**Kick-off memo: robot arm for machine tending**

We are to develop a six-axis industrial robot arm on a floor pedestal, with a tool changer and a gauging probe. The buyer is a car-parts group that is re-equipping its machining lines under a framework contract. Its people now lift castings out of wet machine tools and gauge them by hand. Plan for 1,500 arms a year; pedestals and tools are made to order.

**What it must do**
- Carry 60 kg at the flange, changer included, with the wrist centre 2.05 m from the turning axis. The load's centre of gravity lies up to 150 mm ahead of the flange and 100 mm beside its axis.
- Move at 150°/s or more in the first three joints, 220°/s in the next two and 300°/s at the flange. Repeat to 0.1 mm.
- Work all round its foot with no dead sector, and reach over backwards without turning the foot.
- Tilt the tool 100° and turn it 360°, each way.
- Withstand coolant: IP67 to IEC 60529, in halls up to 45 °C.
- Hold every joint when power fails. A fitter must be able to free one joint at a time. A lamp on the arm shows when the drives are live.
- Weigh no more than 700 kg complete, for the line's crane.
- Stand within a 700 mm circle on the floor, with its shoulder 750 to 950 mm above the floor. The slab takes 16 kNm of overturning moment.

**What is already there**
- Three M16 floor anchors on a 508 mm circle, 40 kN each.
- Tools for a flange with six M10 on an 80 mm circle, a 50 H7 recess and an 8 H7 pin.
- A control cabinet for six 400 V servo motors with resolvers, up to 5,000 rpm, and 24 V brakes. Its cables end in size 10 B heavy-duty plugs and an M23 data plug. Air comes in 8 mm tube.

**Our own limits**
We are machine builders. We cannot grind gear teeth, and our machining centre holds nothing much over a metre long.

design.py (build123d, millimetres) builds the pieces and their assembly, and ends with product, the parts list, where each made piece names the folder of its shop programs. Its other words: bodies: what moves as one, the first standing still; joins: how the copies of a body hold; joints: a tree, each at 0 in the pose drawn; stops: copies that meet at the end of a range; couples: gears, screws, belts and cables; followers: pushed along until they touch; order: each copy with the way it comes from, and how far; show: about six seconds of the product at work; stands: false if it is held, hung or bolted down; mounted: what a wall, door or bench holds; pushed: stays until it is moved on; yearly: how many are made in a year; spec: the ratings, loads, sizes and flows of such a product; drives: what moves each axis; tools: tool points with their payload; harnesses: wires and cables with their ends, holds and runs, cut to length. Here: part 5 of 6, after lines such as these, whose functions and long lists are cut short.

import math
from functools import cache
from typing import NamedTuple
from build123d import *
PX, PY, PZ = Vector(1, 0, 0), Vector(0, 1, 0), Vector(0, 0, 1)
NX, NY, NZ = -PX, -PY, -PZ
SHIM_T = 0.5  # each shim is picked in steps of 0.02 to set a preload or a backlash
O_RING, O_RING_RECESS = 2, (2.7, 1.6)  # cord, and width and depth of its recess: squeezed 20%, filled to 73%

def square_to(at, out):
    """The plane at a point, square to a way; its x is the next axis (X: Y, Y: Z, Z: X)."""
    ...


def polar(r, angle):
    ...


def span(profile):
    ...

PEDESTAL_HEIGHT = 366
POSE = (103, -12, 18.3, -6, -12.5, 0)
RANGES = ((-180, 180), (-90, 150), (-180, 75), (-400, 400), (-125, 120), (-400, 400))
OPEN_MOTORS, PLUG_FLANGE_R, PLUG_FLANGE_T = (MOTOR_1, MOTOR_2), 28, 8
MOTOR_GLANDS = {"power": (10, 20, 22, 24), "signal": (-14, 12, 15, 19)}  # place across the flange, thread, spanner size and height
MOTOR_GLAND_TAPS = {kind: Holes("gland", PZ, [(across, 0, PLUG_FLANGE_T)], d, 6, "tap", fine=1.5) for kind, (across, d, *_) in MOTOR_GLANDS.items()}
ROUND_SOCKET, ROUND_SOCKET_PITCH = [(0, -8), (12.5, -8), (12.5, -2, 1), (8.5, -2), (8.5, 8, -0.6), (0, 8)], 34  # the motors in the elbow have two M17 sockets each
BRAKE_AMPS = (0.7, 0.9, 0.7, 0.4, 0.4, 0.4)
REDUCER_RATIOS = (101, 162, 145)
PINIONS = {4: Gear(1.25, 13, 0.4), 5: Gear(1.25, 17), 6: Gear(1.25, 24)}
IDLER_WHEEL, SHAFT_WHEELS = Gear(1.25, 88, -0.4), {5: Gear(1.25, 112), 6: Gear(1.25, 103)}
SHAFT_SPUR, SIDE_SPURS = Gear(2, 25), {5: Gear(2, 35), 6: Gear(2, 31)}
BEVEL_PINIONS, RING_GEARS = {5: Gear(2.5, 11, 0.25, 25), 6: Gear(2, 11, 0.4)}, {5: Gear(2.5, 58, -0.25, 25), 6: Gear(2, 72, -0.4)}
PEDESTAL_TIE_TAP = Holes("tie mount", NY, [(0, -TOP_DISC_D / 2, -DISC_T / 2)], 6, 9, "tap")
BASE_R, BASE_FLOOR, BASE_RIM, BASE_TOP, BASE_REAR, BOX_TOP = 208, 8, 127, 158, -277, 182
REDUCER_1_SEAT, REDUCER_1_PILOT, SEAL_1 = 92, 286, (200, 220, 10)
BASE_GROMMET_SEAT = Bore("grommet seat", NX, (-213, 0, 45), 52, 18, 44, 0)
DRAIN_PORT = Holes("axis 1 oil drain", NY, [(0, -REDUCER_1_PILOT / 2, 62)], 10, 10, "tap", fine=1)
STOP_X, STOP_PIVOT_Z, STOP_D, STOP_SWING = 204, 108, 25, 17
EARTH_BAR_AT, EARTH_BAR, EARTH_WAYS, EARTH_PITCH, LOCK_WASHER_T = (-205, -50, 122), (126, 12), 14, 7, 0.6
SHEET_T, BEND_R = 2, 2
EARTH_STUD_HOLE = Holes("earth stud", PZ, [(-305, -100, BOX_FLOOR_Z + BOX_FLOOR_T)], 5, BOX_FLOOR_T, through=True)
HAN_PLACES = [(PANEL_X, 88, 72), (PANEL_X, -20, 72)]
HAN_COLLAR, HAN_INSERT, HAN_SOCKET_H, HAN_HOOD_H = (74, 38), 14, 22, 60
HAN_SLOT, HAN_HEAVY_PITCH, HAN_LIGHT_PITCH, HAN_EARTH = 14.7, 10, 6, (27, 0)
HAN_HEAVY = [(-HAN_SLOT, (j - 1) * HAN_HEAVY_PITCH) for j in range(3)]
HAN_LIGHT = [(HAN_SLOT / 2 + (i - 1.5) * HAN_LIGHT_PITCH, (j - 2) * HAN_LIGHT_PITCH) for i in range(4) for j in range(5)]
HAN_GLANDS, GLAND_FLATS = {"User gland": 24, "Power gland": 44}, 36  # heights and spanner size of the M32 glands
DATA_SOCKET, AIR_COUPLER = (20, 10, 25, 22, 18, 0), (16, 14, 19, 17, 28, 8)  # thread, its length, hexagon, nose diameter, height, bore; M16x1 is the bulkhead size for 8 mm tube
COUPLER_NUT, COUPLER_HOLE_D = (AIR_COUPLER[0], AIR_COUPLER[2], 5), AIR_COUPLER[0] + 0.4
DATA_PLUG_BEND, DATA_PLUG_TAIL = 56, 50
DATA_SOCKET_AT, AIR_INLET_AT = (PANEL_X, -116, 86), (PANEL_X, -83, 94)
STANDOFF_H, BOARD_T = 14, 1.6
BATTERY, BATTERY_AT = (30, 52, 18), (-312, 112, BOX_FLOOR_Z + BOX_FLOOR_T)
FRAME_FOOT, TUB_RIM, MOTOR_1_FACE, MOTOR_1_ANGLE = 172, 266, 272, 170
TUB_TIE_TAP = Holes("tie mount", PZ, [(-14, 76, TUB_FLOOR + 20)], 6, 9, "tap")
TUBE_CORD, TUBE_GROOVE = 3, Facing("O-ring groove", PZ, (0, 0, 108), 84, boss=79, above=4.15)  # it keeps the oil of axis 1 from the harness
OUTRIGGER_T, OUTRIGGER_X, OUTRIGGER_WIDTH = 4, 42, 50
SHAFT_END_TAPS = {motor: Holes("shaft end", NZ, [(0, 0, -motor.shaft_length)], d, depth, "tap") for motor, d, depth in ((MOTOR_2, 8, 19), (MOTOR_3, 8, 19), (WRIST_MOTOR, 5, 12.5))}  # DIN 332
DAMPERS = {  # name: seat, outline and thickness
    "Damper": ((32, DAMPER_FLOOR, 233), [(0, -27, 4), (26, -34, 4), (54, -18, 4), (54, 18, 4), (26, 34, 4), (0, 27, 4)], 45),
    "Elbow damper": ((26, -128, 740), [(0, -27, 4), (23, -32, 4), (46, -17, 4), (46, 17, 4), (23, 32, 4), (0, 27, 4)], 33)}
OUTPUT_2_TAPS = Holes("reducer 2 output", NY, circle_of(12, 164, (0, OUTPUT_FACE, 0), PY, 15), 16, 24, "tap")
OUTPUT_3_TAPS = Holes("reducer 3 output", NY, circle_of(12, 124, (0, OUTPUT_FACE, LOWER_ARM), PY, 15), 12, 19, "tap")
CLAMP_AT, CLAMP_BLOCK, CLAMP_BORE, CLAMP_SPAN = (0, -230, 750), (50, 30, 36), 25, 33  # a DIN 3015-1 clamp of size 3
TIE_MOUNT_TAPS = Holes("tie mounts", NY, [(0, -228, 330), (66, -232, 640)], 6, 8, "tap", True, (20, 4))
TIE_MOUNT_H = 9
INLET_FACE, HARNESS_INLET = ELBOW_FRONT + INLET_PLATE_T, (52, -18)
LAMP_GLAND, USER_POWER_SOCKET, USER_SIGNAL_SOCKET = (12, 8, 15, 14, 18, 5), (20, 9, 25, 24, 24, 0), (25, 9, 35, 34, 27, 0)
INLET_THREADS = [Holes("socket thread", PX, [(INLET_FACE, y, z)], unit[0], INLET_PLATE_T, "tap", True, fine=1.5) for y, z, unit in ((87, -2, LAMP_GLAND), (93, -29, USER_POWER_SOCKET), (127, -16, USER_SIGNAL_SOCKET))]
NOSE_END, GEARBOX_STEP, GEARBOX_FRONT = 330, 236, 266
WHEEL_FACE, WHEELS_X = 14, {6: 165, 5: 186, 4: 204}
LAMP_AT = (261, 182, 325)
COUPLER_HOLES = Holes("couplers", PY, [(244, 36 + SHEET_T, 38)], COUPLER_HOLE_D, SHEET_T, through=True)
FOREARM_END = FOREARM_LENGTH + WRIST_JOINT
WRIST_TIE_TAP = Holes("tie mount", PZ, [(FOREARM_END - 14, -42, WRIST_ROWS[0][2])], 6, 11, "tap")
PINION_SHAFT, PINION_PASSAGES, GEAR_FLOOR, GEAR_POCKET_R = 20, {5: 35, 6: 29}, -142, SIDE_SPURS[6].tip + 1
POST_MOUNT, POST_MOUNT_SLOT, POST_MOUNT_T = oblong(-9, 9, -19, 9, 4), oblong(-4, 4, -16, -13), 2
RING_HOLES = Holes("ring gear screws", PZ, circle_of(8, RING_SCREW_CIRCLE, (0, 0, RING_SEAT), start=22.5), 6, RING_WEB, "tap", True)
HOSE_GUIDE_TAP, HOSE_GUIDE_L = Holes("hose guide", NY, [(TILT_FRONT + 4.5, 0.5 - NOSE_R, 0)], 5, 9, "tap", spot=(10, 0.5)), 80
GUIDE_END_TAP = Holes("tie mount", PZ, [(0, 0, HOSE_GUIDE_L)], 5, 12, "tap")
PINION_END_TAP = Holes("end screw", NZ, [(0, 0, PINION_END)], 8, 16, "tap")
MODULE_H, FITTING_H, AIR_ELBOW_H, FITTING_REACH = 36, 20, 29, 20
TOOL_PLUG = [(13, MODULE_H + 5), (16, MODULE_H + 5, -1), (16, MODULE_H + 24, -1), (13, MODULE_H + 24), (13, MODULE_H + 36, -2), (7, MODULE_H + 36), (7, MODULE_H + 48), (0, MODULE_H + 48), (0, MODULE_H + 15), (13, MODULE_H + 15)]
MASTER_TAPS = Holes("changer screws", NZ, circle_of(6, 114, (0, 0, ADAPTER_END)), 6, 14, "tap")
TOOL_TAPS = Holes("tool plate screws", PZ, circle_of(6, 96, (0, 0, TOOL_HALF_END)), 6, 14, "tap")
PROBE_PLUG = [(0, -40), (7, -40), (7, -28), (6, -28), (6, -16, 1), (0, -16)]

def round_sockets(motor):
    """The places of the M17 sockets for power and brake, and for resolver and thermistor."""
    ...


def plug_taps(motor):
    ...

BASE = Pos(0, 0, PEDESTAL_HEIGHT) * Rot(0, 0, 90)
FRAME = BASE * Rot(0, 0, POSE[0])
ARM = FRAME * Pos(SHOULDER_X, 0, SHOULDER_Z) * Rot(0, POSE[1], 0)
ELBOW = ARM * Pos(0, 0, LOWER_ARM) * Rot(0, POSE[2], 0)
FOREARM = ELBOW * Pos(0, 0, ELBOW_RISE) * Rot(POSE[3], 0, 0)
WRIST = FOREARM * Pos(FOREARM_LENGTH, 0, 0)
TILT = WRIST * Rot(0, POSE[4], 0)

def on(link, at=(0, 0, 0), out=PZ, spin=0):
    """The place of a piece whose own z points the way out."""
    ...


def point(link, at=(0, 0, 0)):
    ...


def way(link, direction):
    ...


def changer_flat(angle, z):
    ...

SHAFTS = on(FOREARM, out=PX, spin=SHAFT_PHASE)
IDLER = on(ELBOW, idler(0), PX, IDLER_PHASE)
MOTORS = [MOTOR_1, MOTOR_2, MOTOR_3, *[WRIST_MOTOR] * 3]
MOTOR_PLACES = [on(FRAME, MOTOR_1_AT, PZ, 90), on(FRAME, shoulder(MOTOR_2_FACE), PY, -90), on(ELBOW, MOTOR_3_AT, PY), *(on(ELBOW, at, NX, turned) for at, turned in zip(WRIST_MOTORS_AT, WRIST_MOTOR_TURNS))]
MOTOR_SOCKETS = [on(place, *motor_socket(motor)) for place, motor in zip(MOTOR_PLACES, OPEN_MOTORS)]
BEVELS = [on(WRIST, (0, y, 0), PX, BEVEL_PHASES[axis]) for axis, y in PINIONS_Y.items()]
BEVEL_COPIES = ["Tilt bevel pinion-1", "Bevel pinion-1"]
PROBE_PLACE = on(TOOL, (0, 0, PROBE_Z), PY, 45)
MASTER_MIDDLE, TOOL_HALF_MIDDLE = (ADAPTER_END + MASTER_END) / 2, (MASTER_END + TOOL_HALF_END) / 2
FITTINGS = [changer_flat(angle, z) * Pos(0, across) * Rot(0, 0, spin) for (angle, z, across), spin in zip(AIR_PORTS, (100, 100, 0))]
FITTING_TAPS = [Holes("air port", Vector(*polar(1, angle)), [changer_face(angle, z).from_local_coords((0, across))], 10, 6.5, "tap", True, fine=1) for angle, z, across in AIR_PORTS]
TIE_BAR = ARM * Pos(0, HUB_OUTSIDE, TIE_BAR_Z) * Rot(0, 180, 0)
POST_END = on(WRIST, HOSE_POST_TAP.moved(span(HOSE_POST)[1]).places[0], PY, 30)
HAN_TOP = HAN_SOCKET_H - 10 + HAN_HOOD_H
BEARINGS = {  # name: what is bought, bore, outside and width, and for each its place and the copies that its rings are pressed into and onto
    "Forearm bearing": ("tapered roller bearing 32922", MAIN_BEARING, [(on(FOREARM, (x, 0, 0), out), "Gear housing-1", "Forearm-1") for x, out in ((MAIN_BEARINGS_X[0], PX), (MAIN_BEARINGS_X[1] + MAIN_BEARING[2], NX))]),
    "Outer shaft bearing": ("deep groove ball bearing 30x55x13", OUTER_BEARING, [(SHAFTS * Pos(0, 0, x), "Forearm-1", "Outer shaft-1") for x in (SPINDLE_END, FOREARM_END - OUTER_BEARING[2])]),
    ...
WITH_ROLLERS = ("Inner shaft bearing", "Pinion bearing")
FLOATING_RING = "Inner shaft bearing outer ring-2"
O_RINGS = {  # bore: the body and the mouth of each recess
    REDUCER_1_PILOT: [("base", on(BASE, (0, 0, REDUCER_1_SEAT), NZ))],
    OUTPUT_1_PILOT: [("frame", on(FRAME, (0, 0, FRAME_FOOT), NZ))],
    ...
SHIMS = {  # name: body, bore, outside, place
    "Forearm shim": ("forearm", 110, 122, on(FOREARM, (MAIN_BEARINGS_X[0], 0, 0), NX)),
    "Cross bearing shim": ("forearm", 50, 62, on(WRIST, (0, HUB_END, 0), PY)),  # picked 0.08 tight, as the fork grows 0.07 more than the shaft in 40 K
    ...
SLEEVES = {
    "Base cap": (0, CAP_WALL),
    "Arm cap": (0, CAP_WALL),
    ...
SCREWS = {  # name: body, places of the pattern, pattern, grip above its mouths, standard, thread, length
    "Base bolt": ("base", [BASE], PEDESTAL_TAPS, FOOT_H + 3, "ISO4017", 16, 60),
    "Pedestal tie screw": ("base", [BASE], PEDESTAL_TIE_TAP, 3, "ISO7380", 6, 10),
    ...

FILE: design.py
# ================================================================ wiring
# The cabinet holds the six servo drives and the supplies, and reaches the base by three floor cables.
#   Motor power, 3 x 400 V from each drive: power plug, then one screened cable to each motor, with its earth core and its brake's pair; 11.2, 19.2, 8 and three times 5.2 A without end.
#   Motor 2 has the power plug's 40 A contacts, 1 to 3. Motor 1, motors 3 to 6, the brakes and the lamp follow on its 16 A contacts, 4 to 23.
#   These cables' jackets end inside the connector box. All that is fast to the box has a service loop, so that the box comes 150 mm off the base.
#   Brakes, RELEASE, 24 V 3.5 A: power plug, brake board (5 A fuse; a diode and a 33 V suppressor for each), one pair to each brake.
#   The two-channel stop circuit in the cabinet opens the drives' contactors, and cuts RELEASE by two monitored contactors in series, so that all six brakes spring shut.
#   Brake buttons, SERVICE, 24 V 1 A: power plug, brake board (2 A fuse). A key switch in the cabinet keeps this rail dead while the robot works.
#   Lamp, 24 V 0.1 A, on with the drives' contactors: power plug, one pair to the lamp.
#   Measuring, 24 V 0.2 A and RS-485: data plug, measuring board, one cable to each resolver and thermistor, its screen on the board's ground. The thermistors form one loop.
#   Without 24 V the board sleeps, and counts turns by short pulses from the 7.2 V battery: 0.12 mA, or two years.
#   User power, 24 V 2 A, user signals and air: user plug and air coupler, through to the elbow. The changer and probe have a hose pack outside.
#   Earth: one 6 mm2 lead from the power plug's earth contact to the bar on the base. Each motor's core, each power cable's screen and the box's lead has a clamp of its own there.

MOTOR_CABLES = ((2.5, 8.8), (4, 10.2), (1.5, 7.8), *[(0.75, 6.8)] * 3)  # mm2 and diameter; their thin PTFE cores leave room for the brake's pair between them
PHASES = (("U", "black"), ("V", "brown"), ("W", "grey"))
CORE_COLOURS = ("white", "brown", "green", "yellow", "grey", "pink", "blue", "red")  # DIN 47100
BRAKE_SUPPLY, SERIAL_LINK, USER_POWER, USER_SIGNALS = ("RELEASE", "0V", "SERVICE"), ("+24V", "GND", "RS485A", "RS485B"), ("USER24", "USER0"), [f"USER{k}" for k in range(1, 9)]
TOOL_SIGNALS = ("TOOL24", "TOOL0", "LOCKED", "UNLOCKED")
PROBE_SIGNALS = (("PROBE24", 1, "brown"), ("PROBE0", 3, "blue"), ("PROBE", 4, "black"))  # net, pin and core of an A-coded M12 sensor plug, IEC 60947-5-2
PHASE_PINS = {2: 1, 1: 4, 3: 7, 4: 10, 5: 13, 6: 16}  # each axis's first contact on the power plug
BRAKE_PIN, LAMP_PIN, EARTH_PIN = 19, 22, 24  # on the power plug, after the 18 phases
USER_POWER_PIN, USER_SIGNAL_PIN = 4, 6  # on the user plug, whose 40 A module stays empty, as it takes no core under 1.5 mm2
PLUG_EXITS = {3: PX, 4: NZ, 5: NZ, 6: NZ}  # these motors have angled plugs


def resolver_nets(axis):
    return ["EXCA", "EXCB", f"SIN{axis}A", f"SIN{axis}B", f"COS{axis}A", f"COS{axis}B", f"PTC{axis}", f"PTC{axis + 1}" if axis < 6 else "GND"]


def end_at(copy, by, link, at, out, **more):
    return {**({"on": copy} if copy else {}), "by": by, "at": point(link, at), "out": way(link, out), **more}


def contacts(copy, link, at, out, columns, rows, pitch, by="solder"):
    """The back of a socket's insert."""
    plane = square_to(at, out)
    places = [plane.from_local_coords(((i - (columns - 1) / 2) * pitch, (j - (rows - 1) / 2) * pitch)) for i in range(columns) for j in range(rows)]
    return end_at(copy, by, link, at, out, pins={str(k + 1): point(link, place) for k, place in enumerate(places)})


def held(link, at, along, **by):
    return {**by, "at": point(link, at), "along": way(link, along)}


def led(link, *places):
    return [point(link, place) for place in places]


def tied(*via):
    return {"via": list(via), "cover": "ties"}


def sleeved(*via, colour="orange"):
    return {"via": list(via), "cover": f"{colour} sleeve"}


def cores(nets, first, other_first, amps):
    return [[net, str(first + k), str(other_first + k), CORE_COLOURS[k], amps] for k, net in enumerate(nets)]


def phase_cores(axis, mm2):
    """Net, pin of the power plug, size and colour, and amps."""
    return [(f"{phase}{axis}", PHASE_PINS[axis] + k, f"{mm2} mm2 {colour}", MOTORS[axis - 1].amps) for k, (phase, colour) in enumerate(PHASES)]


def motor_cores(axis):
    """Net, terminal in the connector box, size and colour, and amps of each core of a motor's power cable; the last is its screen's drain."""
    mm2, amps = MOTOR_CABLES[axis - 1][0], BRAKE_AMPS[axis - 1]
    return [*((net, f"power.{pin}", *rest) for net, pin, *rest in phase_cores(axis, mm2)), ("PE", f"earth.{2 * axis - 1}", f"{mm2} mm2 green-yellow", 0),
            (f"BRAKE{axis}", f"brakes.{axis + 6}", "0.5 mm2 red", amps), ("0V", f"brakes.{axis}", "0.5 mm2 white", amps), ("PE", f"earth.{2 * axis}", "0.75 mm2 green", 0)]


def cable(kind, d, start, end, wires=()):
    return {"kind": kind, "d": d, "from": start, "to": end, **({"cores": wires} if wires else {})}


def motor_cables(axis):
    (mm2, d), place = MOTOR_CABLES[axis - 1], (axis - 1) % 3
    return [cable(f"orange 4x{mm2}+2x0.5 PTFE screened robot cable 600 V", d, "jackets", f"motor {axis} power", [[net, str(7 * axis - 6 + k), str(k + 1), *rest] for k, (net, _, *rest) in enumerate(motor_cores(axis))]),
            cable("orange 8x0.14 screened twisted-pair robot cable", 5.4, "main resolvers" if axis < 4 else "wrist resolvers", f"motor {axis} signal",
                  [*cores(resolver_nets(axis), 8 * place + 1, 1, 0.03), ["GND", str(25 + place), "9", "screen", 0]])]


def motor_ends(axis):
    """Each of a motor's two cables has a gland or a plug to itself."""
    stator, motor = f"Motor {axis} stator-1" if axis < 4 else f"Wrist motor stator-{axis - 3}", MOTORS[axis - 1]
    if motor in OPEN_MOTORS:
        return {f"motor {axis} {kind}": end_at(stator, "heavy-duty", MOTOR_SOCKETS[axis - 1], (across, 0, PLUG_FLANGE_T + height), PZ, drawn=f"Motor {kind} gland-{axis}", amps=28, keyed="a key at its own angle")
                for kind, (across, *_, height) in MOTOR_GLANDS.items()}
    angled = {"exit": way(ELBOW, PLUG_EXITS[axis])} if axis in PLUG_EXITS else {}
    return {f"motor {axis} {kind}": end_at(stator, plug, MOTOR_PLACES[axis - 1] * socket, (0, 0, span(ROUND_SOCKET)[1]), PZ, keyed="a key at its own angle", **angled)
            for (kind, socket), plug in zip(round_sockets(motor).items(), ("M17 7", "M17 12"))}


def behind_panel(at, depth):
    return Vector(at) + PX * depth


def han_contacts(k):
    """The back of a base socket's modules."""
    at = behind_panel(HAN_PLACES[k - 1], HAN_INSERT)
    return end_at(f"Base socket-{k}", "ferrule", BASE, at, PX, pins={str(n + 1): point(BASE, at + (0, *place)) for n, place in enumerate([*HAN_HEAVY, *HAN_LIGHT, HAN_EARTH])})


FLOOR = -PEDESTAL_HEIGHT
BASE_SPIRAL = [(135, 155), (130, 115), (135, 70), (135, 25), (130, -20), (118, -65), (98, -105), (72, -140), (45, -165)]  # radius and angle
arm_harness = {
    "name": "Arm harness", "after": "@couplers",

    "ends": {
        "power": han_contacts(2),
        "earth": contacts("Earth bar-1", BASE * Pos(EARTH_BAR_AT) * Rot(0, 0, 90), (0, EARTH_BAR[1] / 2, -EARTH_BAR[1] / 2), NZ, EARTH_WAYS, 1, EARTH_PITCH, "ferrule"),
        "jackets": held(BASE, behind_panel(BASE_GROMMET_SEAT.at, -22), PX, by="strip"),
        "user": han_contacts(1),
        "air in": end_at("Air coupler-1", "fitting", BASE, behind_panel(AIR_INLET_AT, AIR_COUPLER[1]), PX, after="Button guard-1"),
        "brakes": {"board": "Brake board-1", "ref": "J2", "after": "Button guard-1"},
        "main resolvers": {"board": "Measuring board-1", "ref": "J1", "keyed": "a numbered sleeve", "after": "Button guard-1"},
        "wrist resolvers": {"board": "Measuring board-1", "ref": "J2", "keyed": "a numbered sleeve", "after": "Button guard-1"},
        **{name: end for axis in range(1, 7) for name, end in motor_ends(axis).items()},
        "air out": end_at("Air coupler-2", "fitting", ELBOW, COUPLER_HOLES.moved(-AIR_COUPLER[1]).places[0], NY),
        "user power": contacts("User power socket-1", ELBOW, INLET_THREADS[1].moved(-USER_POWER_SOCKET[1]).places[0], NX, 2, 1, 5),
        "user signals": contacts("User signal socket-1", ELBOW, INLET_THREADS[2].moved(-USER_SIGNAL_SOCKET[1]).places[0], NX, 3, 3, 4),
        "lamp": end_at("Lamp gland-2", "screw", ELBOW, Vector(LAMP_AT) + NZ * (SHEET_T + LAMP_GLAND[4]), NZ, pitch=2, fitted_in_place=True),
    },
    "holds": {
        "partition": held(BASE, behind_panel(BASE_GROMMET_SEAT.at, BASE_GROMMET_SEAT.depth / 2), PX, by="Base grommet-1", after="Base grommet-1"),
        "neck": held(FRAME, (0, 0, FRAME_FOOT + 10), PZ),
        "tub": held(FRAME, TUB_TIE_TAP.moved(TIE_MOUNT_H + 12.5).places[0], (-0.3, 0.87, 0.38), tie="Tie mount-5"),
        "outrigger": held(FRAME, (OUTRIGGER_X, -186, 273), NY, tie="Outrigger-1"),
        "shoulder": held(TIE_BAR, (0, -24, 36), PY, tie="Tie bar-1"),
        "arm head": held(ARM, Vector(CLAMP_AT) + NY * CLAMP_BLOCK[2] / 2, PZ, by="Harness clamp-1", after="Harness clamp-1"),
        "bracket": held(ELBOW, (GEARBOX_FRONT - 15, -56, 24), (0, 0.95, -0.3), tie="Harness bracket-1"),
        "inlet": held(ELBOW, (INLET_FACE, *HARNESS_INLET), NX, by="Harness grommet-1", after="Harness grommet-1"),
        "motor 1": held(FRAME, (-112, 206, 415), (-0.25, 0.15, 1)),
        "motor 2": held(FRAME, (-62, 252, 405), (0.2, 0.5, 0.85)),
        "motor 3": held(ELBOW, (82, 150, 60), (0, 0.3, 1)),
        "wrist motors": held(ELBOW, (-30, 70, 100), NX),
        "lamp outlet": held(ELBOW, INLET_THREADS[0].moved(5).places[0], PX, by="Lamp gland-1"),
    },
    "runs": [
        ["partition", 31, "jackets"],
        tied("jackets", 315, *led(BASE, (-272, 12, 46), (-284, 52, 58), (-262, 70, 88), (-252, 36, 104), (-276, -4, 92), (-318, -20, 76)), "power"),
        tied("jackets", 310, *led(BASE, (-268, -4, 58), (-262, -8, 100), (-240, 20, 138), (-246, 70, 148), (-300, 82, 160)), "brakes"),
        ["jackets", 150, *led(BASE, (-262, -16, 48), (-252, -48, 56), (-220, -54, 76)), "earth"],
        tied("partition", 330, *led(BASE, (-245, 20, 38), (-256, 70, 36), (-238, 116, 62), (-258, 124, 98), (-310, 95, 82)), "user"),
        tied("partition", 330, *led(BASE, (-246, -20, 38), (-262, -70, 40), (-240, -112, 76), (-252, -116, 126), (-300, -102, 124)), "main resolvers"),
        tied("partition", 360, *led(BASE, (-252, -12, 36), (-292, -44, 42), (-284, -80, 76), (-250, -70, 116), (-264, -40, 140), (-308, -52, 124)), "wrist resolvers"),
        ["partition", 325, *led(BASE, (-246, -22, 32), (-250, -76, 30), (-236, -120, 52), (-272, -126, 88), (-320, -90, 95)), "air in"],
        # A greased spiral lies on the glide liner and winds in and out with axis 1; nothing holds it in the cable tube
        ["partition", 1020, *led(BASE, *((*polar(r, angle), 27) for r, angle in BASE_SPIRAL), (-12, 2, 60), (0, 0, 110)), "neck"],
        sleeved("neck", 127, *led(FRAME, (-2, 22, 240)), "tub"),
        sleeved("tub", 240, *led(FRAME, (-38, 126, 295), (-85, 178, 345)), "motor 1"),
        sleeved("tub", 245, *led(FRAME, (-30, 120, 290), (-52, 172, 315), (-66, 214, 352)), "motor 2"),
        *(["motor 1", 172, *led(FRAME, (-120, 188, 498)), f"motor 1 {kind}"] for kind in MOTOR_GLANDS),
        *(["motor 2", 182, *led(FRAME, (-24, 280, 478)), f"motor 2 {kind}"] for kind in MOTOR_GLANDS),
        tied("neck", 280, *led(FRAME, (12, -14, 258), (30, -60, 290), (38, -125, 280)), "outrigger"),
        sleeved("outrigger", 500, *led(FRAME, (46, -280, 282), (72, -338, 345), (115, -348, 450), (155, -315, 530)), "shoulder"),
        tied("shoulder", 835, *led(ARM, (0, -195, 66), (0, -174, 160), (0, -178, 480), (0, -206, 610), (0, -240, 680)), "arm head"),
        sleeved("arm head", 580, *led(ELBOW, (60, -262, -20), (110, -262, 60), (180, -220, 100), (232, -130, 66)), "bracket", colour="black"),
        ["bracket", 86, "air out"],
        ["bracket", 190, *led(ELBOW, (243, 0, 2), (218, 38, -16), (185, 52, -19)), "inlet"],
        tied("inlet", 260, *led(ELBOW, (95, 56, -4), (70, 62, 55), (30, 68, 98)), "wrist motors"),
        tied("inlet", 185, *led(ELBOW, (100, 68, -12), (84, 120, 16)), "motor 3"),
        *(["motor 3", 135, f"motor 3 {kind}"] for kind in MOTOR_GLANDS),
        *(["wrist motors", length, *led(ELBOW, *places), f"motor {axis} {kind}"]
          for axis, lengths, places in ((4, (210, 210), [(-110, 120, 130)]), (5, (205, 210), [(-110, 20, 140)]), (6, (130, 135), [])) for kind, length in zip(MOTOR_GLANDS, lengths)),
        ["inlet", 190, *led(ELBOW, (100, 50, -30), (72, 72, -45), (100, 96, -36)), "user power"],
        ["inlet", 240, *led(ELBOW, (90, 52, -22), (55, 90, -22), (90, 128, -18)), "user signals"],
        ["inlet", 170, *led(ELBOW, (110, 54, -16), (88, 78, 4), (112, 92, 2)), "lamp outlet"],
        ["lamp outlet", 420, *led(ELBOW, (205, 95, 4), (240, 116, 34), (284, 150, 104), (286, 176, 200)), "lamp"],
    ],
    "wires": [[net, terminal, f"jackets.{7 * axis - 6 + k}", f"{size} PTFE flex 600 V", amps] for axis in range(1, 7) for k, (net, terminal, size, amps) in enumerate(motor_cores(axis))],
    "cables": [
        *(one_cable for axis in range(1, 7) for one_cable in motor_cables(axis)),
        cable("black 2x0.34 robot cable", 5, "power", "lamp", cores(("LAMP24", "LAMP0"), LAMP_PIN, 1, 0.1)),
        cable("orange 2x0.5 robot cable", 5, "user", "user power", cores(USER_POWER, USER_POWER_PIN, 1, 2)),
        cable("orange 8x0.14 screened robot cable", 5.6, "user", "user signals", cores(USER_SIGNALS, USER_SIGNAL_PIN, 1, 0.1)),
        cable("black PU hose 8x5", 8, "air in", "air out"),
    ],
}
box_harnesses = [
    {"name": "Brake supply", "after": "Brake board-1", "ends": {"socket": arm_harness["ends"]["power"], "board": {"board": "Brake board-1", "ref": "J1"}}, "runs": [["socket", 135, *led(BASE, (-315, 15, 115)), "board"]],
     "wires": [[net, f"socket.{BRAKE_PIN + k}", f"board.{k + 1}", f"0.75 mm2 {colour}", amps] for k, (net, colour, amps) in enumerate(zip(BRAKE_SUPPLY, ("red", "blue", "white"), (3.5, 3.5, 1)))]},
    {"name": "Earth leads", "after": "Base grommet-1",
     "ends": {"bar": arm_harness["ends"]["earth"], "socket": arm_harness["ends"]["power"], "box": end_at("Earth stud-1", "ring M5", BASE, EARTH_STUD_HOLE.places[0], (0, 0.9, 0.4), row=way(BASE, PZ))},
     "runs": [["bar", 320, *led(BASE, (-226, -10, 88), (-262, 20, 116), (-280, -10, 146), (-290, -44, 112), (-316, -32, 80)), "socket"],
              ["bar", 300, *led(BASE, (-232, -24, 86), (-282, -20, 74), (-312, 20, 60), (-330, -10, 40), (-308, -50, 44)), "box"]],
     "wires": [["PE", f"bar.{EARTH_WAYS}", f"socket.{EARTH_PIN}", "6 mm2 green-yellow flex"], ["PE", f"bar.{EARTH_WAYS - 1}", "box.1", "4 mm2 green-yellow flex"]]},
    {"name": "Serial link", "after": "Measuring board-1", "ends": {"socket": contacts("Data socket-1", BASE, behind_panel(DATA_SOCKET_AT, DATA_SOCKET[1]), PX, 2, 2, 4), "board": {"board": "Measuring board-1", "ref": "J3"}},
     "runs": [{"via": ["socket", 120, *led(BASE, (-322, -128, 122)), "board"], "cover": "twisted"}],
     "wires": [[net, f"socket.{k + 1}", f"board.{k + 1}", f"AWG24 {CORE_COLOURS[k]}", 0.2] for k, net in enumerate(SERIAL_LINK)]},
    {"name": "Battery lead", "after": "Measuring board-1", "ends": {"battery": end_at("Battery-1", "lead", BASE, Vector(BATTERY_AT) + (0, -BATTERY[1] / 2, 4), NY), "board": {"board": "Measuring board-1", "ref": "J4"}},
     "runs": [["battery", 205, *led(BASE, (-325, 50, 40), (-340, 32, 90), (-325, 0, 145)), "board"]], "wires": [["BAT", "battery.1", "board.1", "AWG24 red", 0.02], ["GND", "battery.2", "board.2", "AWG24 black", 0.02]]},
]
# The hose pack is tied on both sides of each axis that it crosses above the shoulder, and each of its loops has the slack for that axis's whole range.
hose_pack = {
    "name": "Hose pack",
    "ends": {
        "cell": end_at(None, "open", BASE, (-480, -910, FLOOR + 12), (0.7, 0.7, 0.1)),
        "air 1": end_at("Air fitting-1", "fitting", FITTINGS[0], (0, 0, FITTING_H), PZ),
        "air 2": end_at("Air elbow-1", "fitting", FITTINGS[1], (FITTING_REACH, 0, AIR_ELBOW_H), PX),
        "changer": end_at("Signal module-1", "M23 12", changer_flat(-30, MASTER_MIDDLE), (0, 0, span(TOOL_PLUG)[1]), PZ, drawn="Tool plug-1"),
        "probe": end_at("Probe-1", "M12 4", PROBE_PLACE, (0, 0, span(PROBE_PLUG)[1]), PZ, drawn="Probe plug-1"),
    },
    "holds": {
        **{f"arm {k + 1}": held(ARM, at, PZ, tie=f"Tie mount-{k + 1}") for k, at in enumerate(TIE_MOUNT_TAPS.moved(TIE_MOUNT_H + 9).places)},
        "pedestal": held(BASE, PEDESTAL_TIE_TAP.moved(TIE_MOUNT_H + 9).places[0], PZ, tie="Tie mount-3"),
        "bracket": held(ELBOW, (218, 37, 28), PY, tie="Harness bracket-1"),
        "post": held(POST_END, (0, -28, POST_MOUNT_T / 2), PX, tie="Post tie mount-1"),
        "wrist": held(FOREARM, Vector(WRIST_TIE_TAP.places[0]) + (16, 11, 11), (0.7, -0.7, 0.2), tie="Tie mount-4"),
        "tilt": held(TILT, Vector(HOSE_GUIDE_TAP.moved(HOSE_GUIDE_L + TIE_MOUNT_H).places[0]) + (-18.5, 3.5, 0), (0.35, 0.4, -0.85), tie="Tie mount-6"),
        "loop head": held(WRIST, (158, 158, 82), (-0.2, -0.8, 0.5)),
        "plug": held(changer_flat(-30, MASTER_MIDDLE), (-11.5, 0, MODULE_H + 43), PY, by="tape", on="Tool plug-1"),
    },
    "runs": [
        tied("cell", 945, *led(BASE, (-260, -660, FLOOR + 20), (-50, -390, FLOOR + 130)), "pedestal"),
        tied("pedestal", 1700, *led(BASE, (60, -350, 130), (280, -360, 120), (480, -140, 80)), *led(FRAME, (0, -500, 250), (60, -360, 600)), "arm 1"),
        tied("arm 1", 322, "arm 2"),
        tied("arm 2", 715, *led(ELBOW, (104, -270, -104), (172, -290, -37), (261, -250, 44), (262, -170, 58), (218, -95, 30), (208, -30, 28)), "bracket"),
        tied("bracket", 1510, *led(ELBOW, (245, 92, 22), (290, 125, 51), (356, 135, 108), (424, 105, 175), (483, 60, 223), (536, 10, 246)),
             *led(WRIST, (-371, -50, 57), (-336, -105, -3), (-291, -100, -120), (-267, -60, -187), (-254, 20, -253), (-262, 90, -260), (-250, 158, -204), (-190, 208, -88)), "post"),
        tied("post", 322, *led(WRIST, (-138, 190, 40), (-180, 135, 66), (-222, 75, 72), (-234, 18, 79)), "wrist"),
        tied("wrist", 395, *led(WRIST, (-150, -85, 100), (-70, -140, 105), (20, -165, 90), (62, -155, 66)), "tilt"),
        tied("tilt", 1250, *led(WRIST, (135, -158, -70), (138, -160, -195), (130, -130, -315), (130, -60, -392), (130, 25, -412), (145, 125, -365), (175, 210, -230), (185, 245, -70), (172, 220, 36)), "loop head"),
        ["loop head", 94, "air 1"],
        ["loop head", 198, *led(WRIST, (170, 80, 155)), "air 2"],
        ["loop head", 195, *led(WRIST, (148, 118, 90), (148, 92, 50)), "plug", 290, *led(WRIST, (172, 100, -90), (190, 135, -140), (196, 175, -115), (190, 168, -65)), "changer"],
        ["loop head", 1150, *led(WRIST, (160, 125, 100), (178, 128, 90), (182, 195, 30), (190, 238, -70), (190, 235, -205), (172, 190, -335), (165, 125, -395), (175, 95, -350), (205, 85, -185), (240, 84, -41), (268, 60, 36), (282, 22, 78)), "probe"],
    ],
    "cables": [*(cable("white nylon hose 8x5", 8, "cell", f"air {k}") for k in (1, 2)), cable("black 4x0.5 robot cable", 8, "cell", "changer", cores(TOOL_SIGNALS, 1, 1, 0.5)),
               cable("black 3x0.25 robot cable", 4, "cell", "probe", [[net, str(len(TOOL_SIGNALS) + k), str(pin), colour, 0.1] for k, (net, pin, colour) in enumerate(PROBE_SIGNALS, 1)])],
}


def floor_cable(name, plug, length, places, cabinet, *cables):
    return {"name": name, "ends": {"plug": plug, "cabinet": end_at(None, "open", BASE, cabinet, PY)}, "runs": [["plug", length, *led(BASE, *places), "cabinet"]],
            "cables": [cable(kind, d, "plug", "cabinet", wires) for kind, d, wires in cables]}


def hood_plug(k, amps):
    gland, height = list(HAN_GLANDS.items())[k - 1]
    return end_at(f"Base socket-{k}", "heavy-duty", BASE, behind_panel(HAN_PLACES[k - 1], -HAN_TOP - height), NX, drawn=f"{gland}-1", amps=amps, keyed="coding pins")


floor_cables = [
    floor_cable("Power cable", hood_plug(2, 40), 990, [(-606, -25, 25), (-680, -110, -150), (-660, -250, -325), (-613, -522, FLOOR + 32)], (-594, -717, FLOOR + 14),
                ("white 24x2.5 screened cable 600 V", 24, [*([net, str(pin), str(pin), *rest] for axis in range(1, 7) for net, pin, *rest in phase_cores(axis, 6 if axis == 2 else 2.5)),
                                                           *cores(BRAKE_SUPPLY, BRAKE_PIN, BRAKE_PIN, 3.5), *cores(("LAMP24", "LAMP0"), LAMP_PIN, LAMP_PIN, 0.1), ["PE", str(EARTH_PIN), str(EARTH_PIN), "6 mm2 green-yellow", 0]])),
    floor_cable("User cables", hood_plug(1, 16), 1040, [(-534, 88, 20), (-568, 80, -120), (-585, 30, -290), (-582, -60, FLOOR + 14), (-582, -249, FLOOR + 10), (-600, -519, FLOOR + 10)], (-628, -664, FLOOR + 10),
                ("white 2x1.5 cable", 10, cores(USER_POWER, USER_POWER_PIN, USER_POWER_PIN, 2)), ("white 8x0.25 screened cable", 10, cores(USER_SIGNALS, USER_SIGNAL_PIN, USER_SIGNAL_PIN, 0.1))),
    floor_cable("Data cable", end_at("Data socket-1", "M23 12", on(BASE, DATA_SOCKET_AT, NX), (0, DATA_PLUG_TAIL, DATA_PLUG_BEND), PY, drawn="Data plug-1"), 822,
                [(-440, -116, -130), (-475, -140, -280), (-545, -215, FLOOR + 24), (-640, -330, FLOOR + 8)], (-650, -650, FLOOR + 6), ("white 4x0.25 screened twisted-pair cable", 8, cores(SERIAL_LINK, 1, 1, 0.2))),
]
harnesses = [arm_harness, *box_harnesses, hose_pack, *floor_cables]


# ================================================================ product

def each(name, count=0):
    return [f"{name}-{k + 1}" for k in range(count or len(SCREWS[name][1]) * len(SCREWS[name][2].places))]


def one(*names):
    return [f"{name}-1" for name in names]


def sleeve_copies(name):
    return each(f"{name} sleeve", len(each(f"{name} screw")))


def made(material, finish, *names):
    return {name: {"folder": name.lower().replace(" ", "_"), "material": material, "finish": finish} for name in names}


def bought(name, material, finish, grams, threads=()):
    return {"bought": name, "material": material, "finish": finish, "grams": grams, **({"threads": list(threads)} if threads else {})}


def tapped(*patterns):
    return [{"male": False, "d": holes.d, "pitch": holes.pitch, "from": list(at), "to": list(Vector(at) - holes.out * holes.depth)} for holes in patterns for at in holes.places]


def thread(d, pitch, length, male=True):
    return [{"male": male, "d": d, "pitch": pitch, "from": [0, 0, 0], "to": [0, 0, -length if male else length]}]


def motor_threads(motor, part):
    if part == "stator" and motor in OPEN_MOTORS:
        return tapped(plug_taps(motor))
    return tapped(SHAFT_END_TAPS[motor]) if part == "rotor" and motor in SHAFT_END_TAPS else []


def motor_copies(axis):
    """Stator, rotor, brake and resolver of an axis's motor."""
    return [f"Motor {axis} {part}-1" if axis < 4 else f"Wrist motor {part}-{axis - 3}" for part in MOTOR_SHARES]


def motor_plug(axis):
    return [f"Motor {part}-{axis}" for part in ("plug", "power gland", "signal gland")]


def fixed_in_motors(*axes):
    return [copy for axis in axes for copy in motor_copies(axis) if "rotor" not in copy]


def pinion_parts(axis):
    return [f"Pinion {axis}"] + ["Pinion washer"] * (axis == 6)


def bearing_parts(name):
    return ("outer ring", "inner ring", "rollers")[:3 if name in WITH_ROLLERS else 2]


def bearing(name, k=1):
    return [f"{name} {part}-{k}" for part in bearing_parts(name)]


ORANGE, GREY, BLACK = "#e8571f paint", "#45474a paint", "#1c1c1d paint"
GEAR_STEEL, SHAFT_STEEL, PLATE_STEEL, ALUMINIUM = "case-hardening steel 16MnCr5", "alloy steel 42CrMo4", "mild steel S235", "aluminium 6061-T6"
MOTOR_SHARES = {"stator": 0.66, "rotor": 0.2, "brake": 0.1, "resolver": 0.02, "front balls": 0.008, "rear balls": 0.006}
REDUCERS = [f"hollow cycloidal reducer with centre gear, {REDUCER_RATIOS[0]}:1, 1960 Nm", f"cycloidal reducer size 380, {REDUCER_RATIOS[1]}:1, 3700 Nm", f"cycloidal reducer size 125 with offset input, {REDUCER_RATIOS[2]}:1, 1225 Nm"]
HAN_RATING = "500 V, contacts 1 to 3 of 40 A for 1.5 to 10 mm2, contacts 4 to 23 of 16 A for 0.14 to 4 mm2, and a leading earth contact 24 for 6 mm2"
CHANGER_UNIT, LAMP_UNIT, PROBE_UNIT, HOOD_UNIT = "pneumatic tool changer, 80 kg, with signal modules", "amber signal lamp 24 V 2 W", "sprung gauge probe 24 V with bellows", f"heavy-duty modular hood plug size 10 B with M32 gland and its insert for one 24 mm or two 10 mm cables, {HAN_RATING}"
PAINTED_SCREWS = ("Seal ring screw", "Motor 1 screw", "Motor 2 screw", "Damper screw", "Elbow damper screw", "Gear housing screw", "Cover screw", "Inlet plate screw", "Lamp bracket screw", "Harness bracket screw", "Wrist screw", "Wrist cover screw",
                  "Trunnion cap screw", "Motor plug screw", "Grommet clamp screw")
BRIGHT_SCREWS = ("Base bolt", "Box screw", "Panel screw", "Guard screw", "Socket screw", "Hose post screw", "Tool plate screw", "Holder screw")

pieces = {
    **made("ductile iron", ORANGE, "Base", "Frame", "Lower arm", "Forearm", "Tilt housing"),
    **made("aluminium A356", ORANGE, "Elbow housing", "Gear housing", "Wrist fork", "Wrist cover"),
    **made("structural steel S355", GREY, "Floor disc", "Column", "Gusset", "Top disc"),  # for the 14090 Nm of an emergency stop
    **made(PLATE_STEEL, ORANGE, "Bottom plate", "Seal ring", "Outrigger", "Tie bar"),
    **made("steel DC01", BLACK, "Connector panel", "Hood", "Box flange"),
    **made(PLATE_STEEL, BLACK, "Box floor"),
    **made("steel DC01", ORANGE, "Lamp bracket", "Harness bracket"),
    **made("steel DC01", "zinc steel", "Button guard", "Battery strap", "Bearing retainer"),
    **made(GEAR_STEEL, "steel", "Motor 1 gear", "Pinion 4", "Pinion 5", "Pinion 6", "Idler shaft", "Idler wheel", "Forearm wheel", "Wheel 5", "Wheel 6", "Shaft gear 5", "Shaft gear 6", "Side gear 5", "Side gear 6"),
    **made(SHAFT_STEEL, "steel", "Inner shaft", "Cross shaft", "Flange shaft", "Tilt trunnion", "Ring gear hub", "Tool flange"),
    **made("hardened shaft steel", "steel", "Outer shaft"),
    **made("steel C45", "blackened steel", "Guide sleeve", "Pinion spacer", "Outer spacer", "Cable tube"),
    **made(SHAFT_STEEL, "blackened steel", "Stop pin"),
    **made(ALUMINIUM, ORANGE, "Motor plate", "Inlet plate", "Bearing cap"),
    **made(ALUMINIUM, "aluminium", "Hose plate", "Tool spacer", "Probe holder"),
    **made("steel C45", "zinc steel", "Adapter plate"),
    **made("acetal (POM)", "white plastic", "Tool plate", "Probe collar", "Probe foot", "Glide liner"),
    **made(ALUMINIUM, "black anodised", "Hose post"),
    **made("brass C260", "brass", "Gear shim"),
    **made("FR4", "green plastic", "Measuring board", "Brake board"),
    **made("PC-ABS V0", "#e8571f plastic", "Elbow cover"),
    **made("PP", "black plastic", "Calibration cap"),
    **made("rubber NBR", "#e8571f rubber", *DAMPERS),
    **made("foam", "black rubber", "Cover gasket", "Box gasket", "Guard gasket"),  # closed-cell NBR
    **made(ALUMINIUM, ORANGE, "Trunnion cap", "Grommet clamp"),
    **made("steel C45", "blackened steel", "Trunnion end plate"),
    **{f"O-ring {bore}": {"bought": f"ORING {bore}x{O_RING}", "material": "rubber NBR"} for bore in O_RINGS},
    "Tube O-ring": {"bought": f"ORING {TUBE_GROOVE.boss}x{TUBE_CORD}", "material": "rubber NBR"},
    **{name: {"bought": f"shim ring {bore}x{outside}x{SHIM_T}", "material": "spring steel", "finish": "steel"} for name, (_, bore, outside, _) in SHIMS.items()},
    **{f"{name} sleeve": {"bought": f"spacer sleeve for M{SCREWS[name + ' screw'][-2]}, {length} long", "material": "steel", "finish": "zinc steel"} for name, (_, length) in SLEEVES.items()},
    **{name: {"bought": f"{standard} M{d}x{length}", **({"finish": ORANGE} if name in PAINTED_SCREWS else {"finish": "zinc steel"} if name in BRIGHT_SCREWS else {})} for name, (*_, standard, d, length) in SCREWS.items()},
    **{f"{name} {part}": {"bought": what, "material": "bearing steel 100Cr6", "finish": "steel"} for name, (what, *_) in BEARINGS.items() for part in bearing_parts(name)},
    **{f"{name} {part}": bought(motor.name, "steel", ORANGE if part == "stator" else "steel", round(1000 * motor.kg * share), motor_threads(motor, part))
       for name, motor in zip(("Motor 1", "Motor 2", "Motor 3", "Wrist motor"), MOTORS) for part, share in MOTOR_SHARES.items()},
    "Reducer 1 case": bought(REDUCERS[0], "steel", "steel", 19500, tapped(DRAIN_PORT)),
    "Reducer 1 output": bought(REDUCERS[0], "steel", "steel", 20500),
    "Reducer 1 centre gear": bought(REDUCERS[0], "steel", "steel", 2700),
    "Reducer 2 case": bought(REDUCERS[1], "steel", ORANGE, 16500),
    "Reducer 2 output": bought(REDUCERS[1], "steel", "steel", 26700, tapped(OUTPUT_2_TAPS)),
    "Reducer 2 input": bought(REDUCERS[1], "steel", "steel", 800),
    "Reducer 3 case": bought(REDUCERS[2], "steel", ORANGE, 6500),
    "Reducer 3 output": bought(REDUCERS[2], "steel", "steel", 8500, tapped(OUTPUT_3_TAPS)),
    "Reducer 3 input": bought(REDUCERS[2], "steel", "steel", 500),
    "Bevel pinion": bought("hardened and ground bevel pinion shaft, module 2, 11 teeth", GEAR_STEEL, "steel", 345, tapped(PINION_END_TAP)),
    "Tilt bevel pinion": bought("hardened and ground bevel pinion shaft, module 2.5, 25 degrees, 11 teeth", GEAR_STEEL, "steel", 380, tapped(PINION_END_TAP)),
    "Ring gear 5": bought("hardened and ground bevel ring gear, module 2.5, 25 degrees, 58 teeth, plain holes", GEAR_STEEL, "steel", 950),
    "Ring gear 6": bought("hardened and ground bevel ring gear, module 2, 72 teeth, tapped holes", GEAR_STEEL, "steel", 800, tapped(RING_HOLES)),
    "Cross bevel gear": bought("hardened and ground bevel gear, module 3.5, 25 degrees, 20 teeth, hexagon bore 22", GEAR_STEEL, "steel", 300),
    "Flange bevel gear": bought("hardened and ground bevel gear, module 3.5, 25 degrees, 19 teeth, hexagon bore 19", GEAR_STEEL, "steel", 320),
    "Small key": bought("parallel key DIN 6885 A 5x5x12", "steel C45", "steel", 2),
    "Low key": bought("parallel key DIN 6885-3 A 8x5x25", "steel C45", "steel", 7),
    "Pinion key": bought("parallel key DIN 6885 A 6x6x25", "steel C45", "steel", 7),
    "Floor anchor": bought("M16 concrete anchor bolt, 40 kN", "steel", "zinc steel", 70),  # its 170 mm in the floor are left undrawn
    "Washer": {"bought": "ISO7089 M16"},
    "End washer": bought("large washer DIN 9021 8.4", "steel", "steel", 6),
    "Pinion washer": bought("extra large washer ISO 7094 5.5", "steel", "steel", 4),
    "Flange gear washer": bought("hardened heavy washer DIN 6340 8.4", "steel", "steel", 11),
    "Flange gear nut": {"bought": "ISO4032 M8"},
    "Cross shaft washer": bought("large washer DIN 9021 10.5", "steel", "steel", 12),
    "Circlip": {**bought("circlip DIN 472 62x2", "spring steel", "blackened steel", 12), "flexible": True},
    "Needle cup": bought("drawn cup needle roller bearing HK 1212", "bearing steel 100Cr6", "steel", 9),
    "Cover dowel": {"bought": "ISO2338 5x16"},
    "Gearbox dowel": {"bought": "ISO2338 8x32"},
    "Cover diamond pin": bought("hardened diamond locating pin 5x16, press-fit shank", "steel", "steel", 2),
    "Gearbox diamond pin": bought("hardened diamond locating pin 8x32, press-fit shank", "steel", "steel", 10),
    "Wrist diamond pin": bought("hardened diamond locating pin 8x20, press-fit shank", "steel", "steel", 7),
    "Flange diamond pin": bought("hardened diamond locating pin 8x20, short press-fit shank", "steel", "steel", 7),
    "Dowel": {"bought": "ISO2338 8x20"},
    "Earth stud": {"bought": "STUD M5x12"},
    "Earth nut": {"bought": "ISO4032 M5"},
    "Earth washer": bought("serrated lock washer DIN 6798 A 5.3", "spring steel", "zinc steel", 0.3),
    "Earth bar": bought(f"earth terminal bar 12x12, {EARTH_WAYS} screw clamps for 0.75 to 16 mm2", "brass C360", "brass", 125),
    "Clinch nut": {"bought": "CLINCH M4"},
    "Standoff": {"bought": f"STANDOFF M3x{STANDOFF_H}"},
    "Coupler nut": bought("lock nut M16x1", "brass C360", "brass", 4, thread(COUPLER_NUT[0], 1, COUPLER_NUT[2], False)),
    "Base seal": bought("radial shaft seal 200x220x10", "rubber NBR", "black rubber", 90),
    "Forearm seal": bought("radial shaft seal 130x160x12", "rubber NBR", "black rubber", 110),
    "Flange seal": bought("radial shaft seal 58x72x7", "rubber NBR", "black rubber", 15),
    "Outer shaft seal": bought("radial shaft seal 30x50x7", "rubber NBR", "black rubber", 14),
    "Inner shaft seal": bought("radial shaft seal 18x24x4", "rubber NBR", "black rubber", 2),
    "Tilt seal": bought("spring-loaded axial oil seal 154x163x6", "rubber NBR", "black rubber", 12),
    "Wrist cap": bought("sealing end cap 66x6", "rubber NBR", ORANGE, 30),
    "Stop pad": bought("rubber buffer disc 20x6", "rubber NBR", "black rubber", 2),
    "Hole cap": bought("threaded protection cap M8", "PA6", "black plastic", 5, thread(8, 1.25, 8)),
    "Harness clamp": bought("two-part hose clamp DIN 3015-1, size 3, bore 25", "PP", "black plastic", 30),
    "Harness grommet": bought("split cable grommet 36, with a sealing hole for each cable", "rubber NBR", "#e8571f rubber", 25),  # both grommets are drawn with one bore
    "Oil plug": bought("screw plug DIN 908 M16x1.5 with seal", "steel", ORANGE, 25, thread(16, 1.5, 10)),
    "Breather": bought("oil filler cap M16x1.5", "PA6", "black plastic", 9, thread(16, 1.5, 10)),
    "Pull cap": bought("protection plug 10 mm with pull loop", "TPE", "#1d2a52 plastic", 12),
    "Tie mount": bought("screwed cable tie mount M6", "PA6", "black plastic", 2),
    "Hose guide": bought(f"hexagon spacer stud M5x{HOSE_GUIDE_L}, male and female", "steel", "zinc steel", 33, thread(5, 0.8, 7) + tapped(GUIDE_END_TAP)),
    "Post tie mount": bought("screwed cable tie mount M8", "stainless steel 304", "stainless steel", 6),
    "Base grommet": bought("split cable grommet 52, with a sealing hole for each cable", "rubber NBR", "black rubber", 30),
    "Air plug": bought("push-in blanking plug 8 mm", "PA6", "white plastic", 4),
    "Small oil plug": bought("screw plug DIN 908 M10x1 with seal", "steel", ORANGE, 8, thread(10, 1, 6)),
    "Gauge hole plug": bought("screw plug DIN 908 M10x1", "steel", ORANGE, 8, thread(10, 1, 6)),
    "Blanking plug": bought("screw plug DIN 908 M16x1.5", "steel", ORANGE, 22, thread(16, 1.5, 8)),
    "Drain pipe": bought("pipe nipple M10x1 taper, 88 long, with screw cap", "steel", "zinc steel", 45, thread(10, 1, 8)),
    "Motor plug": bought("servo motor plug flange IP67 with gasket, keyed insert of 4 contacts 630 V 28 A and 12 signal contacts", "aluminium A380", ORANGE, 95, tapped(*MOTOR_GLAND_TAPS.values())),
    "Motor power gland": bought("EMC cable gland M20x1.5 IP68 for 6 to 12 mm", "brass C360", ORANGE, 40, thread(20, 1.5, MOTOR_GLAND_TAPS["power"].depth)),

    "Motor signal gland": bought("EMC cable gland M12x1.5 IP68 for 3 to 6.5 mm", "brass C360", ORANGE, 15, thread(12, 1.5, MOTOR_GLAND_TAPS["signal"].depth)),
    "Battery": bought("lithium battery pack 7.2 V 2.4 Ah with fuse and lead", "steel", "blue plastic", 45),
    "Base socket": bought(f"heavy-duty modular bulkhead socket size 10 B with gasket, {HAN_RATING}", "aluminium A380", "#85888a paint", 190),
    "Base plug": bought(HOOD_UNIT, "aluminium A380", "#85888a paint", 260),
    "User gland": bought(HOOD_UNIT, "brass C360", "chrome", 70),
    "Power gland": bought(HOOD_UNIT, "brass C360", "chrome", 110),
    "Data socket": bought("round panel socket M23, 12 contacts", "brass C360", "chrome", 50, thread(20, 1.5, DATA_SOCKET[1])),
    "Data socket nut": bought("lock nut M20x1.5", "brass C360", "chrome", 6, thread(20, 1.5, 4, False)),
    "Data plug": bought("angled round plug M23, 12 contacts", "PA6", "black plastic", 90),
    "Air coupler": bought("bulkhead push-in air fitting M16x1 for 8 mm tube", "brass C360", "brass", 45, thread(AIR_COUPLER[0], 1, AIR_COUPLER[1])),
    "User power socket": bought("round panel socket with cap, 4 contacts", "zinc", ORANGE, 45, thread(20, 1.5, USER_POWER_SOCKET[1])),
    "User signal socket": bought("round panel socket with cap, 12 contacts", "zinc", ORANGE, 80, thread(25, 1.5, USER_SIGNAL_SOCKET[1])),
    "Lamp gland": bought("cable gland M12x1.5 for 3 to 6 mm", "PA6", ORANGE, 5, thread(12, 1.5, LAMP_GLAND[1])),
    "Lamp body": bought(LAMP_UNIT, "PC", ORANGE, 50, thread(12, 1.5, 10, False)),
    "Lamp bezel": bought(LAMP_UNIT, "PC", "black plastic", 8),
    "Lamp lens": bought(LAMP_UNIT, "PC", "#f3d36b plastic", 4),
    "Changer robot half": bought(CHANGER_UNIT, ALUMINIUM, "aluminium", 1500, tapped(MASTER_TAPS, FITTING_TAPS[0])),
    "Changer tool half": bought(CHANGER_UNIT, ALUMINIUM, "#3f9b3a paint", 900, tapped(TOOL_TAPS, *FITTING_TAPS[1:])),
    "Signal module": bought(CHANGER_UNIT, "PA6", "black plastic", 130),
    "Tool plug": bought("round bayonet plug size 16 with cable clamp", "aluminium A380", "#55533c paint", 60),
    "Air fitting": bought("push-in straight air fitting M10x1 for 8 mm tube", "brass C360", "chrome", 16, thread(10, 1, 6)),
    "Air elbow": bought("push-in elbow air fitting M10x1 for 8 mm tube", "PA6", "black plastic", 14, thread(10, 1, 6)),
    "Tool air outlet": bought("self-sealing push-in elbow air fitting M10x1 for 6 mm tube", "brass C360", "brass", 28, thread(10, 1, 6)),
    "Probe": bought(PROBE_UNIT, "stainless steel 304", "stainless steel", 120),
    "Probe plug": bought(PROBE_UNIT, "PA6", "black plastic", 10),
}

bodies = {
    "base": [*one("Floor disc", "Base", "Reducer 1 case")],
    "stop pin": one("Stop pin"),
    "frame": [*one("Frame", "Reducer 1 output", "Reducer 2 case", "Cable tube", "Outrigger", "Oil plug", "Breather", "Pull cap"), "Small oil plug-4", "Tie mount-5", *motor_plug(1), *motor_plug(2), *fixed_in_motors(1, 2)],
    "centre gear": one("Reducer 1 centre gear"),
    "rotor 1": one("Motor 1 rotor", "Motor 1 gear"),
    "rotor 2": one("Motor 2 rotor", "Reducer 2 input"),
    "lower arm": [*one("Lower arm", "Reducer 2 output", "Reducer 3 output", "Tie bar", "Harness clamp"), *each("Damper", 2), *each("Elbow damper", 2), *each("Tie mount", 2), "Calibration cap-2"],
    "elbow": [*one("Elbow housing", "Reducer 3 case", "Cover gasket", "Elbow cover", "Inlet plate", "Harness grommet", "User power socket", "User signal socket", "Lamp bracket", "Lamp body", "Lamp bezel", "Lamp lens",
                   "Harness bracket", "Motor plate", "Gear housing", "Forearm seal", "Small oil plug", "Needle cup", "Grommet clamp"), "Small oil plug-5",
              *each("Lamp gland", 2), *one("Gearbox dowel", "Gearbox diamond pin"), "Air coupler-2", "Coupler nut-2", *each("Blanking plug", 2), *fixed_in_motors(3, 4), *motor_copies(5)[:1], *motor_copies(5)[2:4], *motor_copies(6)[:1], *motor_copies(6)[2:4],
              "Wrist motor rear balls-2", "Inner shaft bearing rollers-1", "Air plug-1", "Small oil plug-3"],
    "rotor 3": one("Motor 3 rotor", "Reducer 3 input"),
    **{f"rotor {axis}": [motor_copies(axis)[1], *one(*pinion_parts(axis))] for axis in PINIONS},
    "idler": [*one("Idler shaft", "Idler wheel"), "Pinion key-3"],
    "forearm": [*one("Forearm", "Forearm wheel", "Wrist fork", "Wrist cover", "Trunnion cap", "Wrist cap", "Bearing retainer", "Hose plate", "Hose post", "Post tie mount"), *each("Tilt seal", 2), "Dowel-1", "Wrist diamond pin-1", "Small oil plug-2",
                *each("Pinion bearing rollers", 2), *each("Outer spacer", 2), "Tie mount-4", *one("Circlip", "Gauge hole plug"), *one("Cover dowel", "Cover diamond pin"), *each("Outer shaft seal", 2)],
    "shaft 5": [*one("Outer shaft", "Wheel 5", "Shaft gear 5"), *each("Low key", 2), *each("Inner shaft seal", 2)],
    "shaft 6": [*one("Inner shaft", "Wheel 6", "Shaft gear 6"), *each("Small key", 2)],
    "rotor 5 share of axis 4": ["Wrist motor front balls-2"],
    "rotor 6 share of axis 4": ["Wrist motor front balls-3"],
    "rotor 6 share of axis 5": ["Wrist motor rear balls-3"],
    "bevel pinion 6 share of axis 5": ["Pinion bearing rollers-3", "Pinion bearing rollers-4"],
    "shaft 6 share of axis 5": ["Inner shaft bearing rollers-2"],
    **{f"bevel pinion {k + 4}": [BEVEL_COPIES[k - 1], f"Side gear {k + 4}-1", f"Pinion spacer-{k}", f"Pinion key-{k}", f"End washer-{k}"] for k in (1, 2)},
    "tilt": [*one("Tilt housing", "Gear shim", "Ring gear 5", "Tilt trunnion", "Trunnion end plate", "Bearing cap", "Flange seal", "Hose guide"), "Circlip-2", "Tie mount-6"],
    "cross shaft": one("Cross shaft", "Ring gear 6", "Ring gear hub", "Cross bevel gear", "Cross shaft washer"),
    "flange": [*one("Tool flange", "Flange shaft", "Flange bevel gear", "Adapter plate", "Changer robot half", "Changer tool half", "Tool plug", "Tool spacer", "Tool plate", "Probe holder", "Probe", "Probe plug",
                    "Probe collar", "Probe foot", "Flange gear washer", "Flange gear nut"), *each("Signal module", 2), "Air fitting-1", "Air elbow-1", "Tool air outlet-1", "Flange diamond pin-1"],
}
joins = [
    *([a, b, "weld"] for a, b in [("Column-1", "Floor disc-1"), ("Top disc-1", "Column-1"), ("Hood-1", "Connector panel-1"), ("Box floor-1", "Connector panel-1")]),  # MAG fillet welds
    *(["Box flange-1", other, "weld"] for other in one("Connector panel", "Hood", "Box floor")),
    ["Stop pad-1", "Base-1", "glue"],
    *([gusset, other, "weld"] for gusset in each("Gusset", 3) for other in one("Floor disc", "Column", "Top disc")),
    *([copy, "Connector panel-1", "press"] for copy in each("Clinch nut", 10) + each("Standoff", 8)), ["Earth stud-1", "Box floor-1", "press"],
    *([gear, motor_copies(axis)[1], "press"] for axis, gear in zip((1, 4, 5, 6), one("Motor 1 gear", "Pinion 4", "Pinion 5", "Pinion 6"))),
    # The hoods are latched by their levers, the data plug has a coupling nut, the tool plug a bayonet and the air plug a collet
    *([a, b, "press"] for a, b in [("Base plug-1", "Base socket-1"), ("Base plug-2", "Base socket-2"), ("Data plug-1", "Data socket-1"), ("Tool plug-1", "Signal module-1"), ("Air plug-1", "Air coupler-2")]),
    *([a, b, "press"] for a, b in [
        ("Guide sleeve-1", "Top disc-1"), ("Guide sleeve-2", "Top disc-1"), ("Base seal-1", "Base-1"), ("Cable tube-1", "Frame-1"), ("Pull cap-1", "Frame-1"), ("Base grommet-1", "Base-1"), ("Forearm seal-1", "Gear housing-1"), ("Flange seal-1", "Bearing cap-1"),
        ("Harness grommet-1", "Inlet plate-1"), ("Idler wheel-1", "Idler shaft-1"), ("Needle cup-1", "Gear housing-1"),
        *((copy, seat) for name, seat in (("Outer shaft seal", "Forearm-1"), ("Inner shaft seal", "Outer shaft-1")) for copy in each(name, 2)),
        ("Cover dowel-1", "Wrist fork-1"), ("Cover diamond pin-1", "Wrist fork-1"),
        ("Wheel 5-1", "Outer shaft-1"), ("Shaft gear 5-1", "Outer shaft-1"), ("Wheel 6-1", "Inner shaft-1"), ("Shaft gear 6-1", "Inner shaft-1"),
        *zip(one("Side gear 5", "Side gear 6"), BEVEL_COPIES), ("Ring gear hub-1", "Cross shaft-1"), ("Cross bevel gear-1", "Cross shaft-1"), ("Flange bevel gear-1", "Flange shaft-1"), ("Tool flange-1", "Flange shaft-1"),
        ("Gearbox dowel-1", "Gear housing-1"), ("Gearbox diamond pin-1", "Gear housing-1"), ("Dowel-1", "Forearm-1"), ("Wrist diamond pin-1", "Forearm-1"), ("Flange diamond pin-1", "Tool flange-1"),
        ("Wrist cap-1", "Wrist fork-1"), ("Tilt seal-1", "Wrist fork-1"), ("Tilt seal-2", "Wrist fork-1")]),
]
for name, (body, *_) in SCREWS.items():
    bodies[body] += each(name)
for name in SLEEVES:
    bodies[SCREWS[f"{name} screw"][0]] += sleeve_copies(name)
for name, (body, *_) in SHIMS.items():
    bodies[body] += one(name)
for bore, fitted in O_RINGS.items():
    for k, (body, _) in enumerate(fitted):
        bodies[body].append(f"O-ring {bore}-{k + 1}")
for name, (_, _, fitted) in BEARINGS.items():
    for k, (_, *seats) in enumerate(fitted):
        for ring, seat in zip(bearing(name, k + 1), seats):
            next(copies for copies in bodies.values() if seat in copies).append(ring)
            if ring != FLOATING_RING:
                joins.append([ring, seat, "press"])


def hinge(name, fixed, moving, link, axis, at=(0, 0, 0), **more):
    return {"name": name, "type": "hinge", "on": fixed, "moves": moving, "at": point(link, at), "axis": way(link, axis), **more}


def in_series(link, axis, z, *chain):
    return [hinge(moving, fixed, moving, link, axis, (0, 0, z)) for fixed, moving in zip(chain, chain[1:])]


def geared(follower, driver, ratio, *between, **more):
    return {"follows": follower, "drive": driver, "ratio": ratio, "between": list(between), **more}


def put(copies, link=None, out=PZ, travel=100):
    return {"put": [copies] if isinstance(copies, str) else copies, **({"from": way(link, out), "travel": travel} if link is not None else {})}


def thread_in(copies, link, *moves):
    return {"put": [copies], "path": [way(link, move) for move in moves]}


def drive_in(name, reach=0):
    _, links, holes, *_, length = SCREWS[name]
    return put(each(name), links[0], holes.out, length + 20 + reach)


def set_sleeves(name):
    return {**drive_in(f"{name} screw"), "put": sleeve_copies(name)}


def lay_o_ring(bore, k=1, travel=60):
    return put(f"O-ring {bore}-{k}", O_RINGS[bore][k - 1][1], PZ, travel)


def group(name, first, *steps):
    return {"group": name, "steps": [put(first), *steps]}


LINKS = ["base", "frame", "lower arm", "elbow", "forearm", "tilt", "flange"]
BEVEL_RATIOS = {axis: ring.teeth / BEVEL_PINIONS[axis].teeth for axis, ring in RING_GEARS.items()}
SPUR_RATIOS = {axis: side.teeth / SHAFT_SPUR.teeth for axis, side in SIDE_SPURS.items()}
SHAFT_RATIOS = {axis: wheel.teeth / PINIONS[axis].teeth for axis, wheel in SHAFT_WHEELS.items()}
TORQUES = ((1700, 2960), (3330, 7400), (1225, 2900), (215, 400), (205, 400), (120, 190))  # rated and peak; the wrist drives limit their current to what keys and teeth bear

joints = [
    *(hinge(f"axis {k + 1}", LINKS[k], LINKS[k + 1], link, axis, range=[end - POSE[k] for end in RANGES[k]]) for k, (link, axis) in enumerate(((FRAME * Pos(0, 0, REDUCER_1_SEAT), PZ), (ARM, PY), (ELBOW, PY), (FOREARM * Pos(NOSE_END, 0, 0), PX), (WRIST, PY), (TILT, PX)))),
    hinge("stop pin", "base", "stop pin", BASE, PX, (STOP_X, 0, STOP_PIVOT_Z), range=[-STOP_SWING, STOP_SWING], holds_by=["Stop pad-1", "Stop pin-1"]),
    hinge("centre gear", "frame", "centre gear", FRAME, PZ, (0, 0, BASE_TOP)),
    *(hinge(f"rotor {k + 1}", "frame" if k < 2 else "elbow", f"rotor {k + 1}", place, PZ if k < 3 else NZ) for k, place in enumerate(MOTOR_PLACES[:4])),
    hinge("idler", "elbow", "idler", IDLER, PZ, (0, 0, WHEELS_X[4])),
    hinge("cross shaft", "tilt", "cross shaft", TILT, PY),
    *in_series(BEVELS[0], PZ, GEAR_FLOOR, "forearm", "bevel pinion 5"),
    *in_series(SHAFTS, PZ, FOREARM_END, "forearm", "shaft 5"),
    *in_series(MOTOR_PLACES[4], NZ, 0, "elbow", "rotor 5 share of axis 4", "rotor 5"),
    *in_series(BEVELS[1], PZ, GEAR_FLOOR, "forearm", "bevel pinion 6 share of axis 5", "bevel pinion 6"),
    *in_series(SHAFTS, PZ, FOREARM_END, "forearm", "shaft 6 share of axis 5", "shaft 6"),
    *in_series(MOTOR_PLACES[5], NZ, 0, "elbow", "rotor 6 share of axis 4", "rotor 6 share of axis 5", "rotor 6"),
]
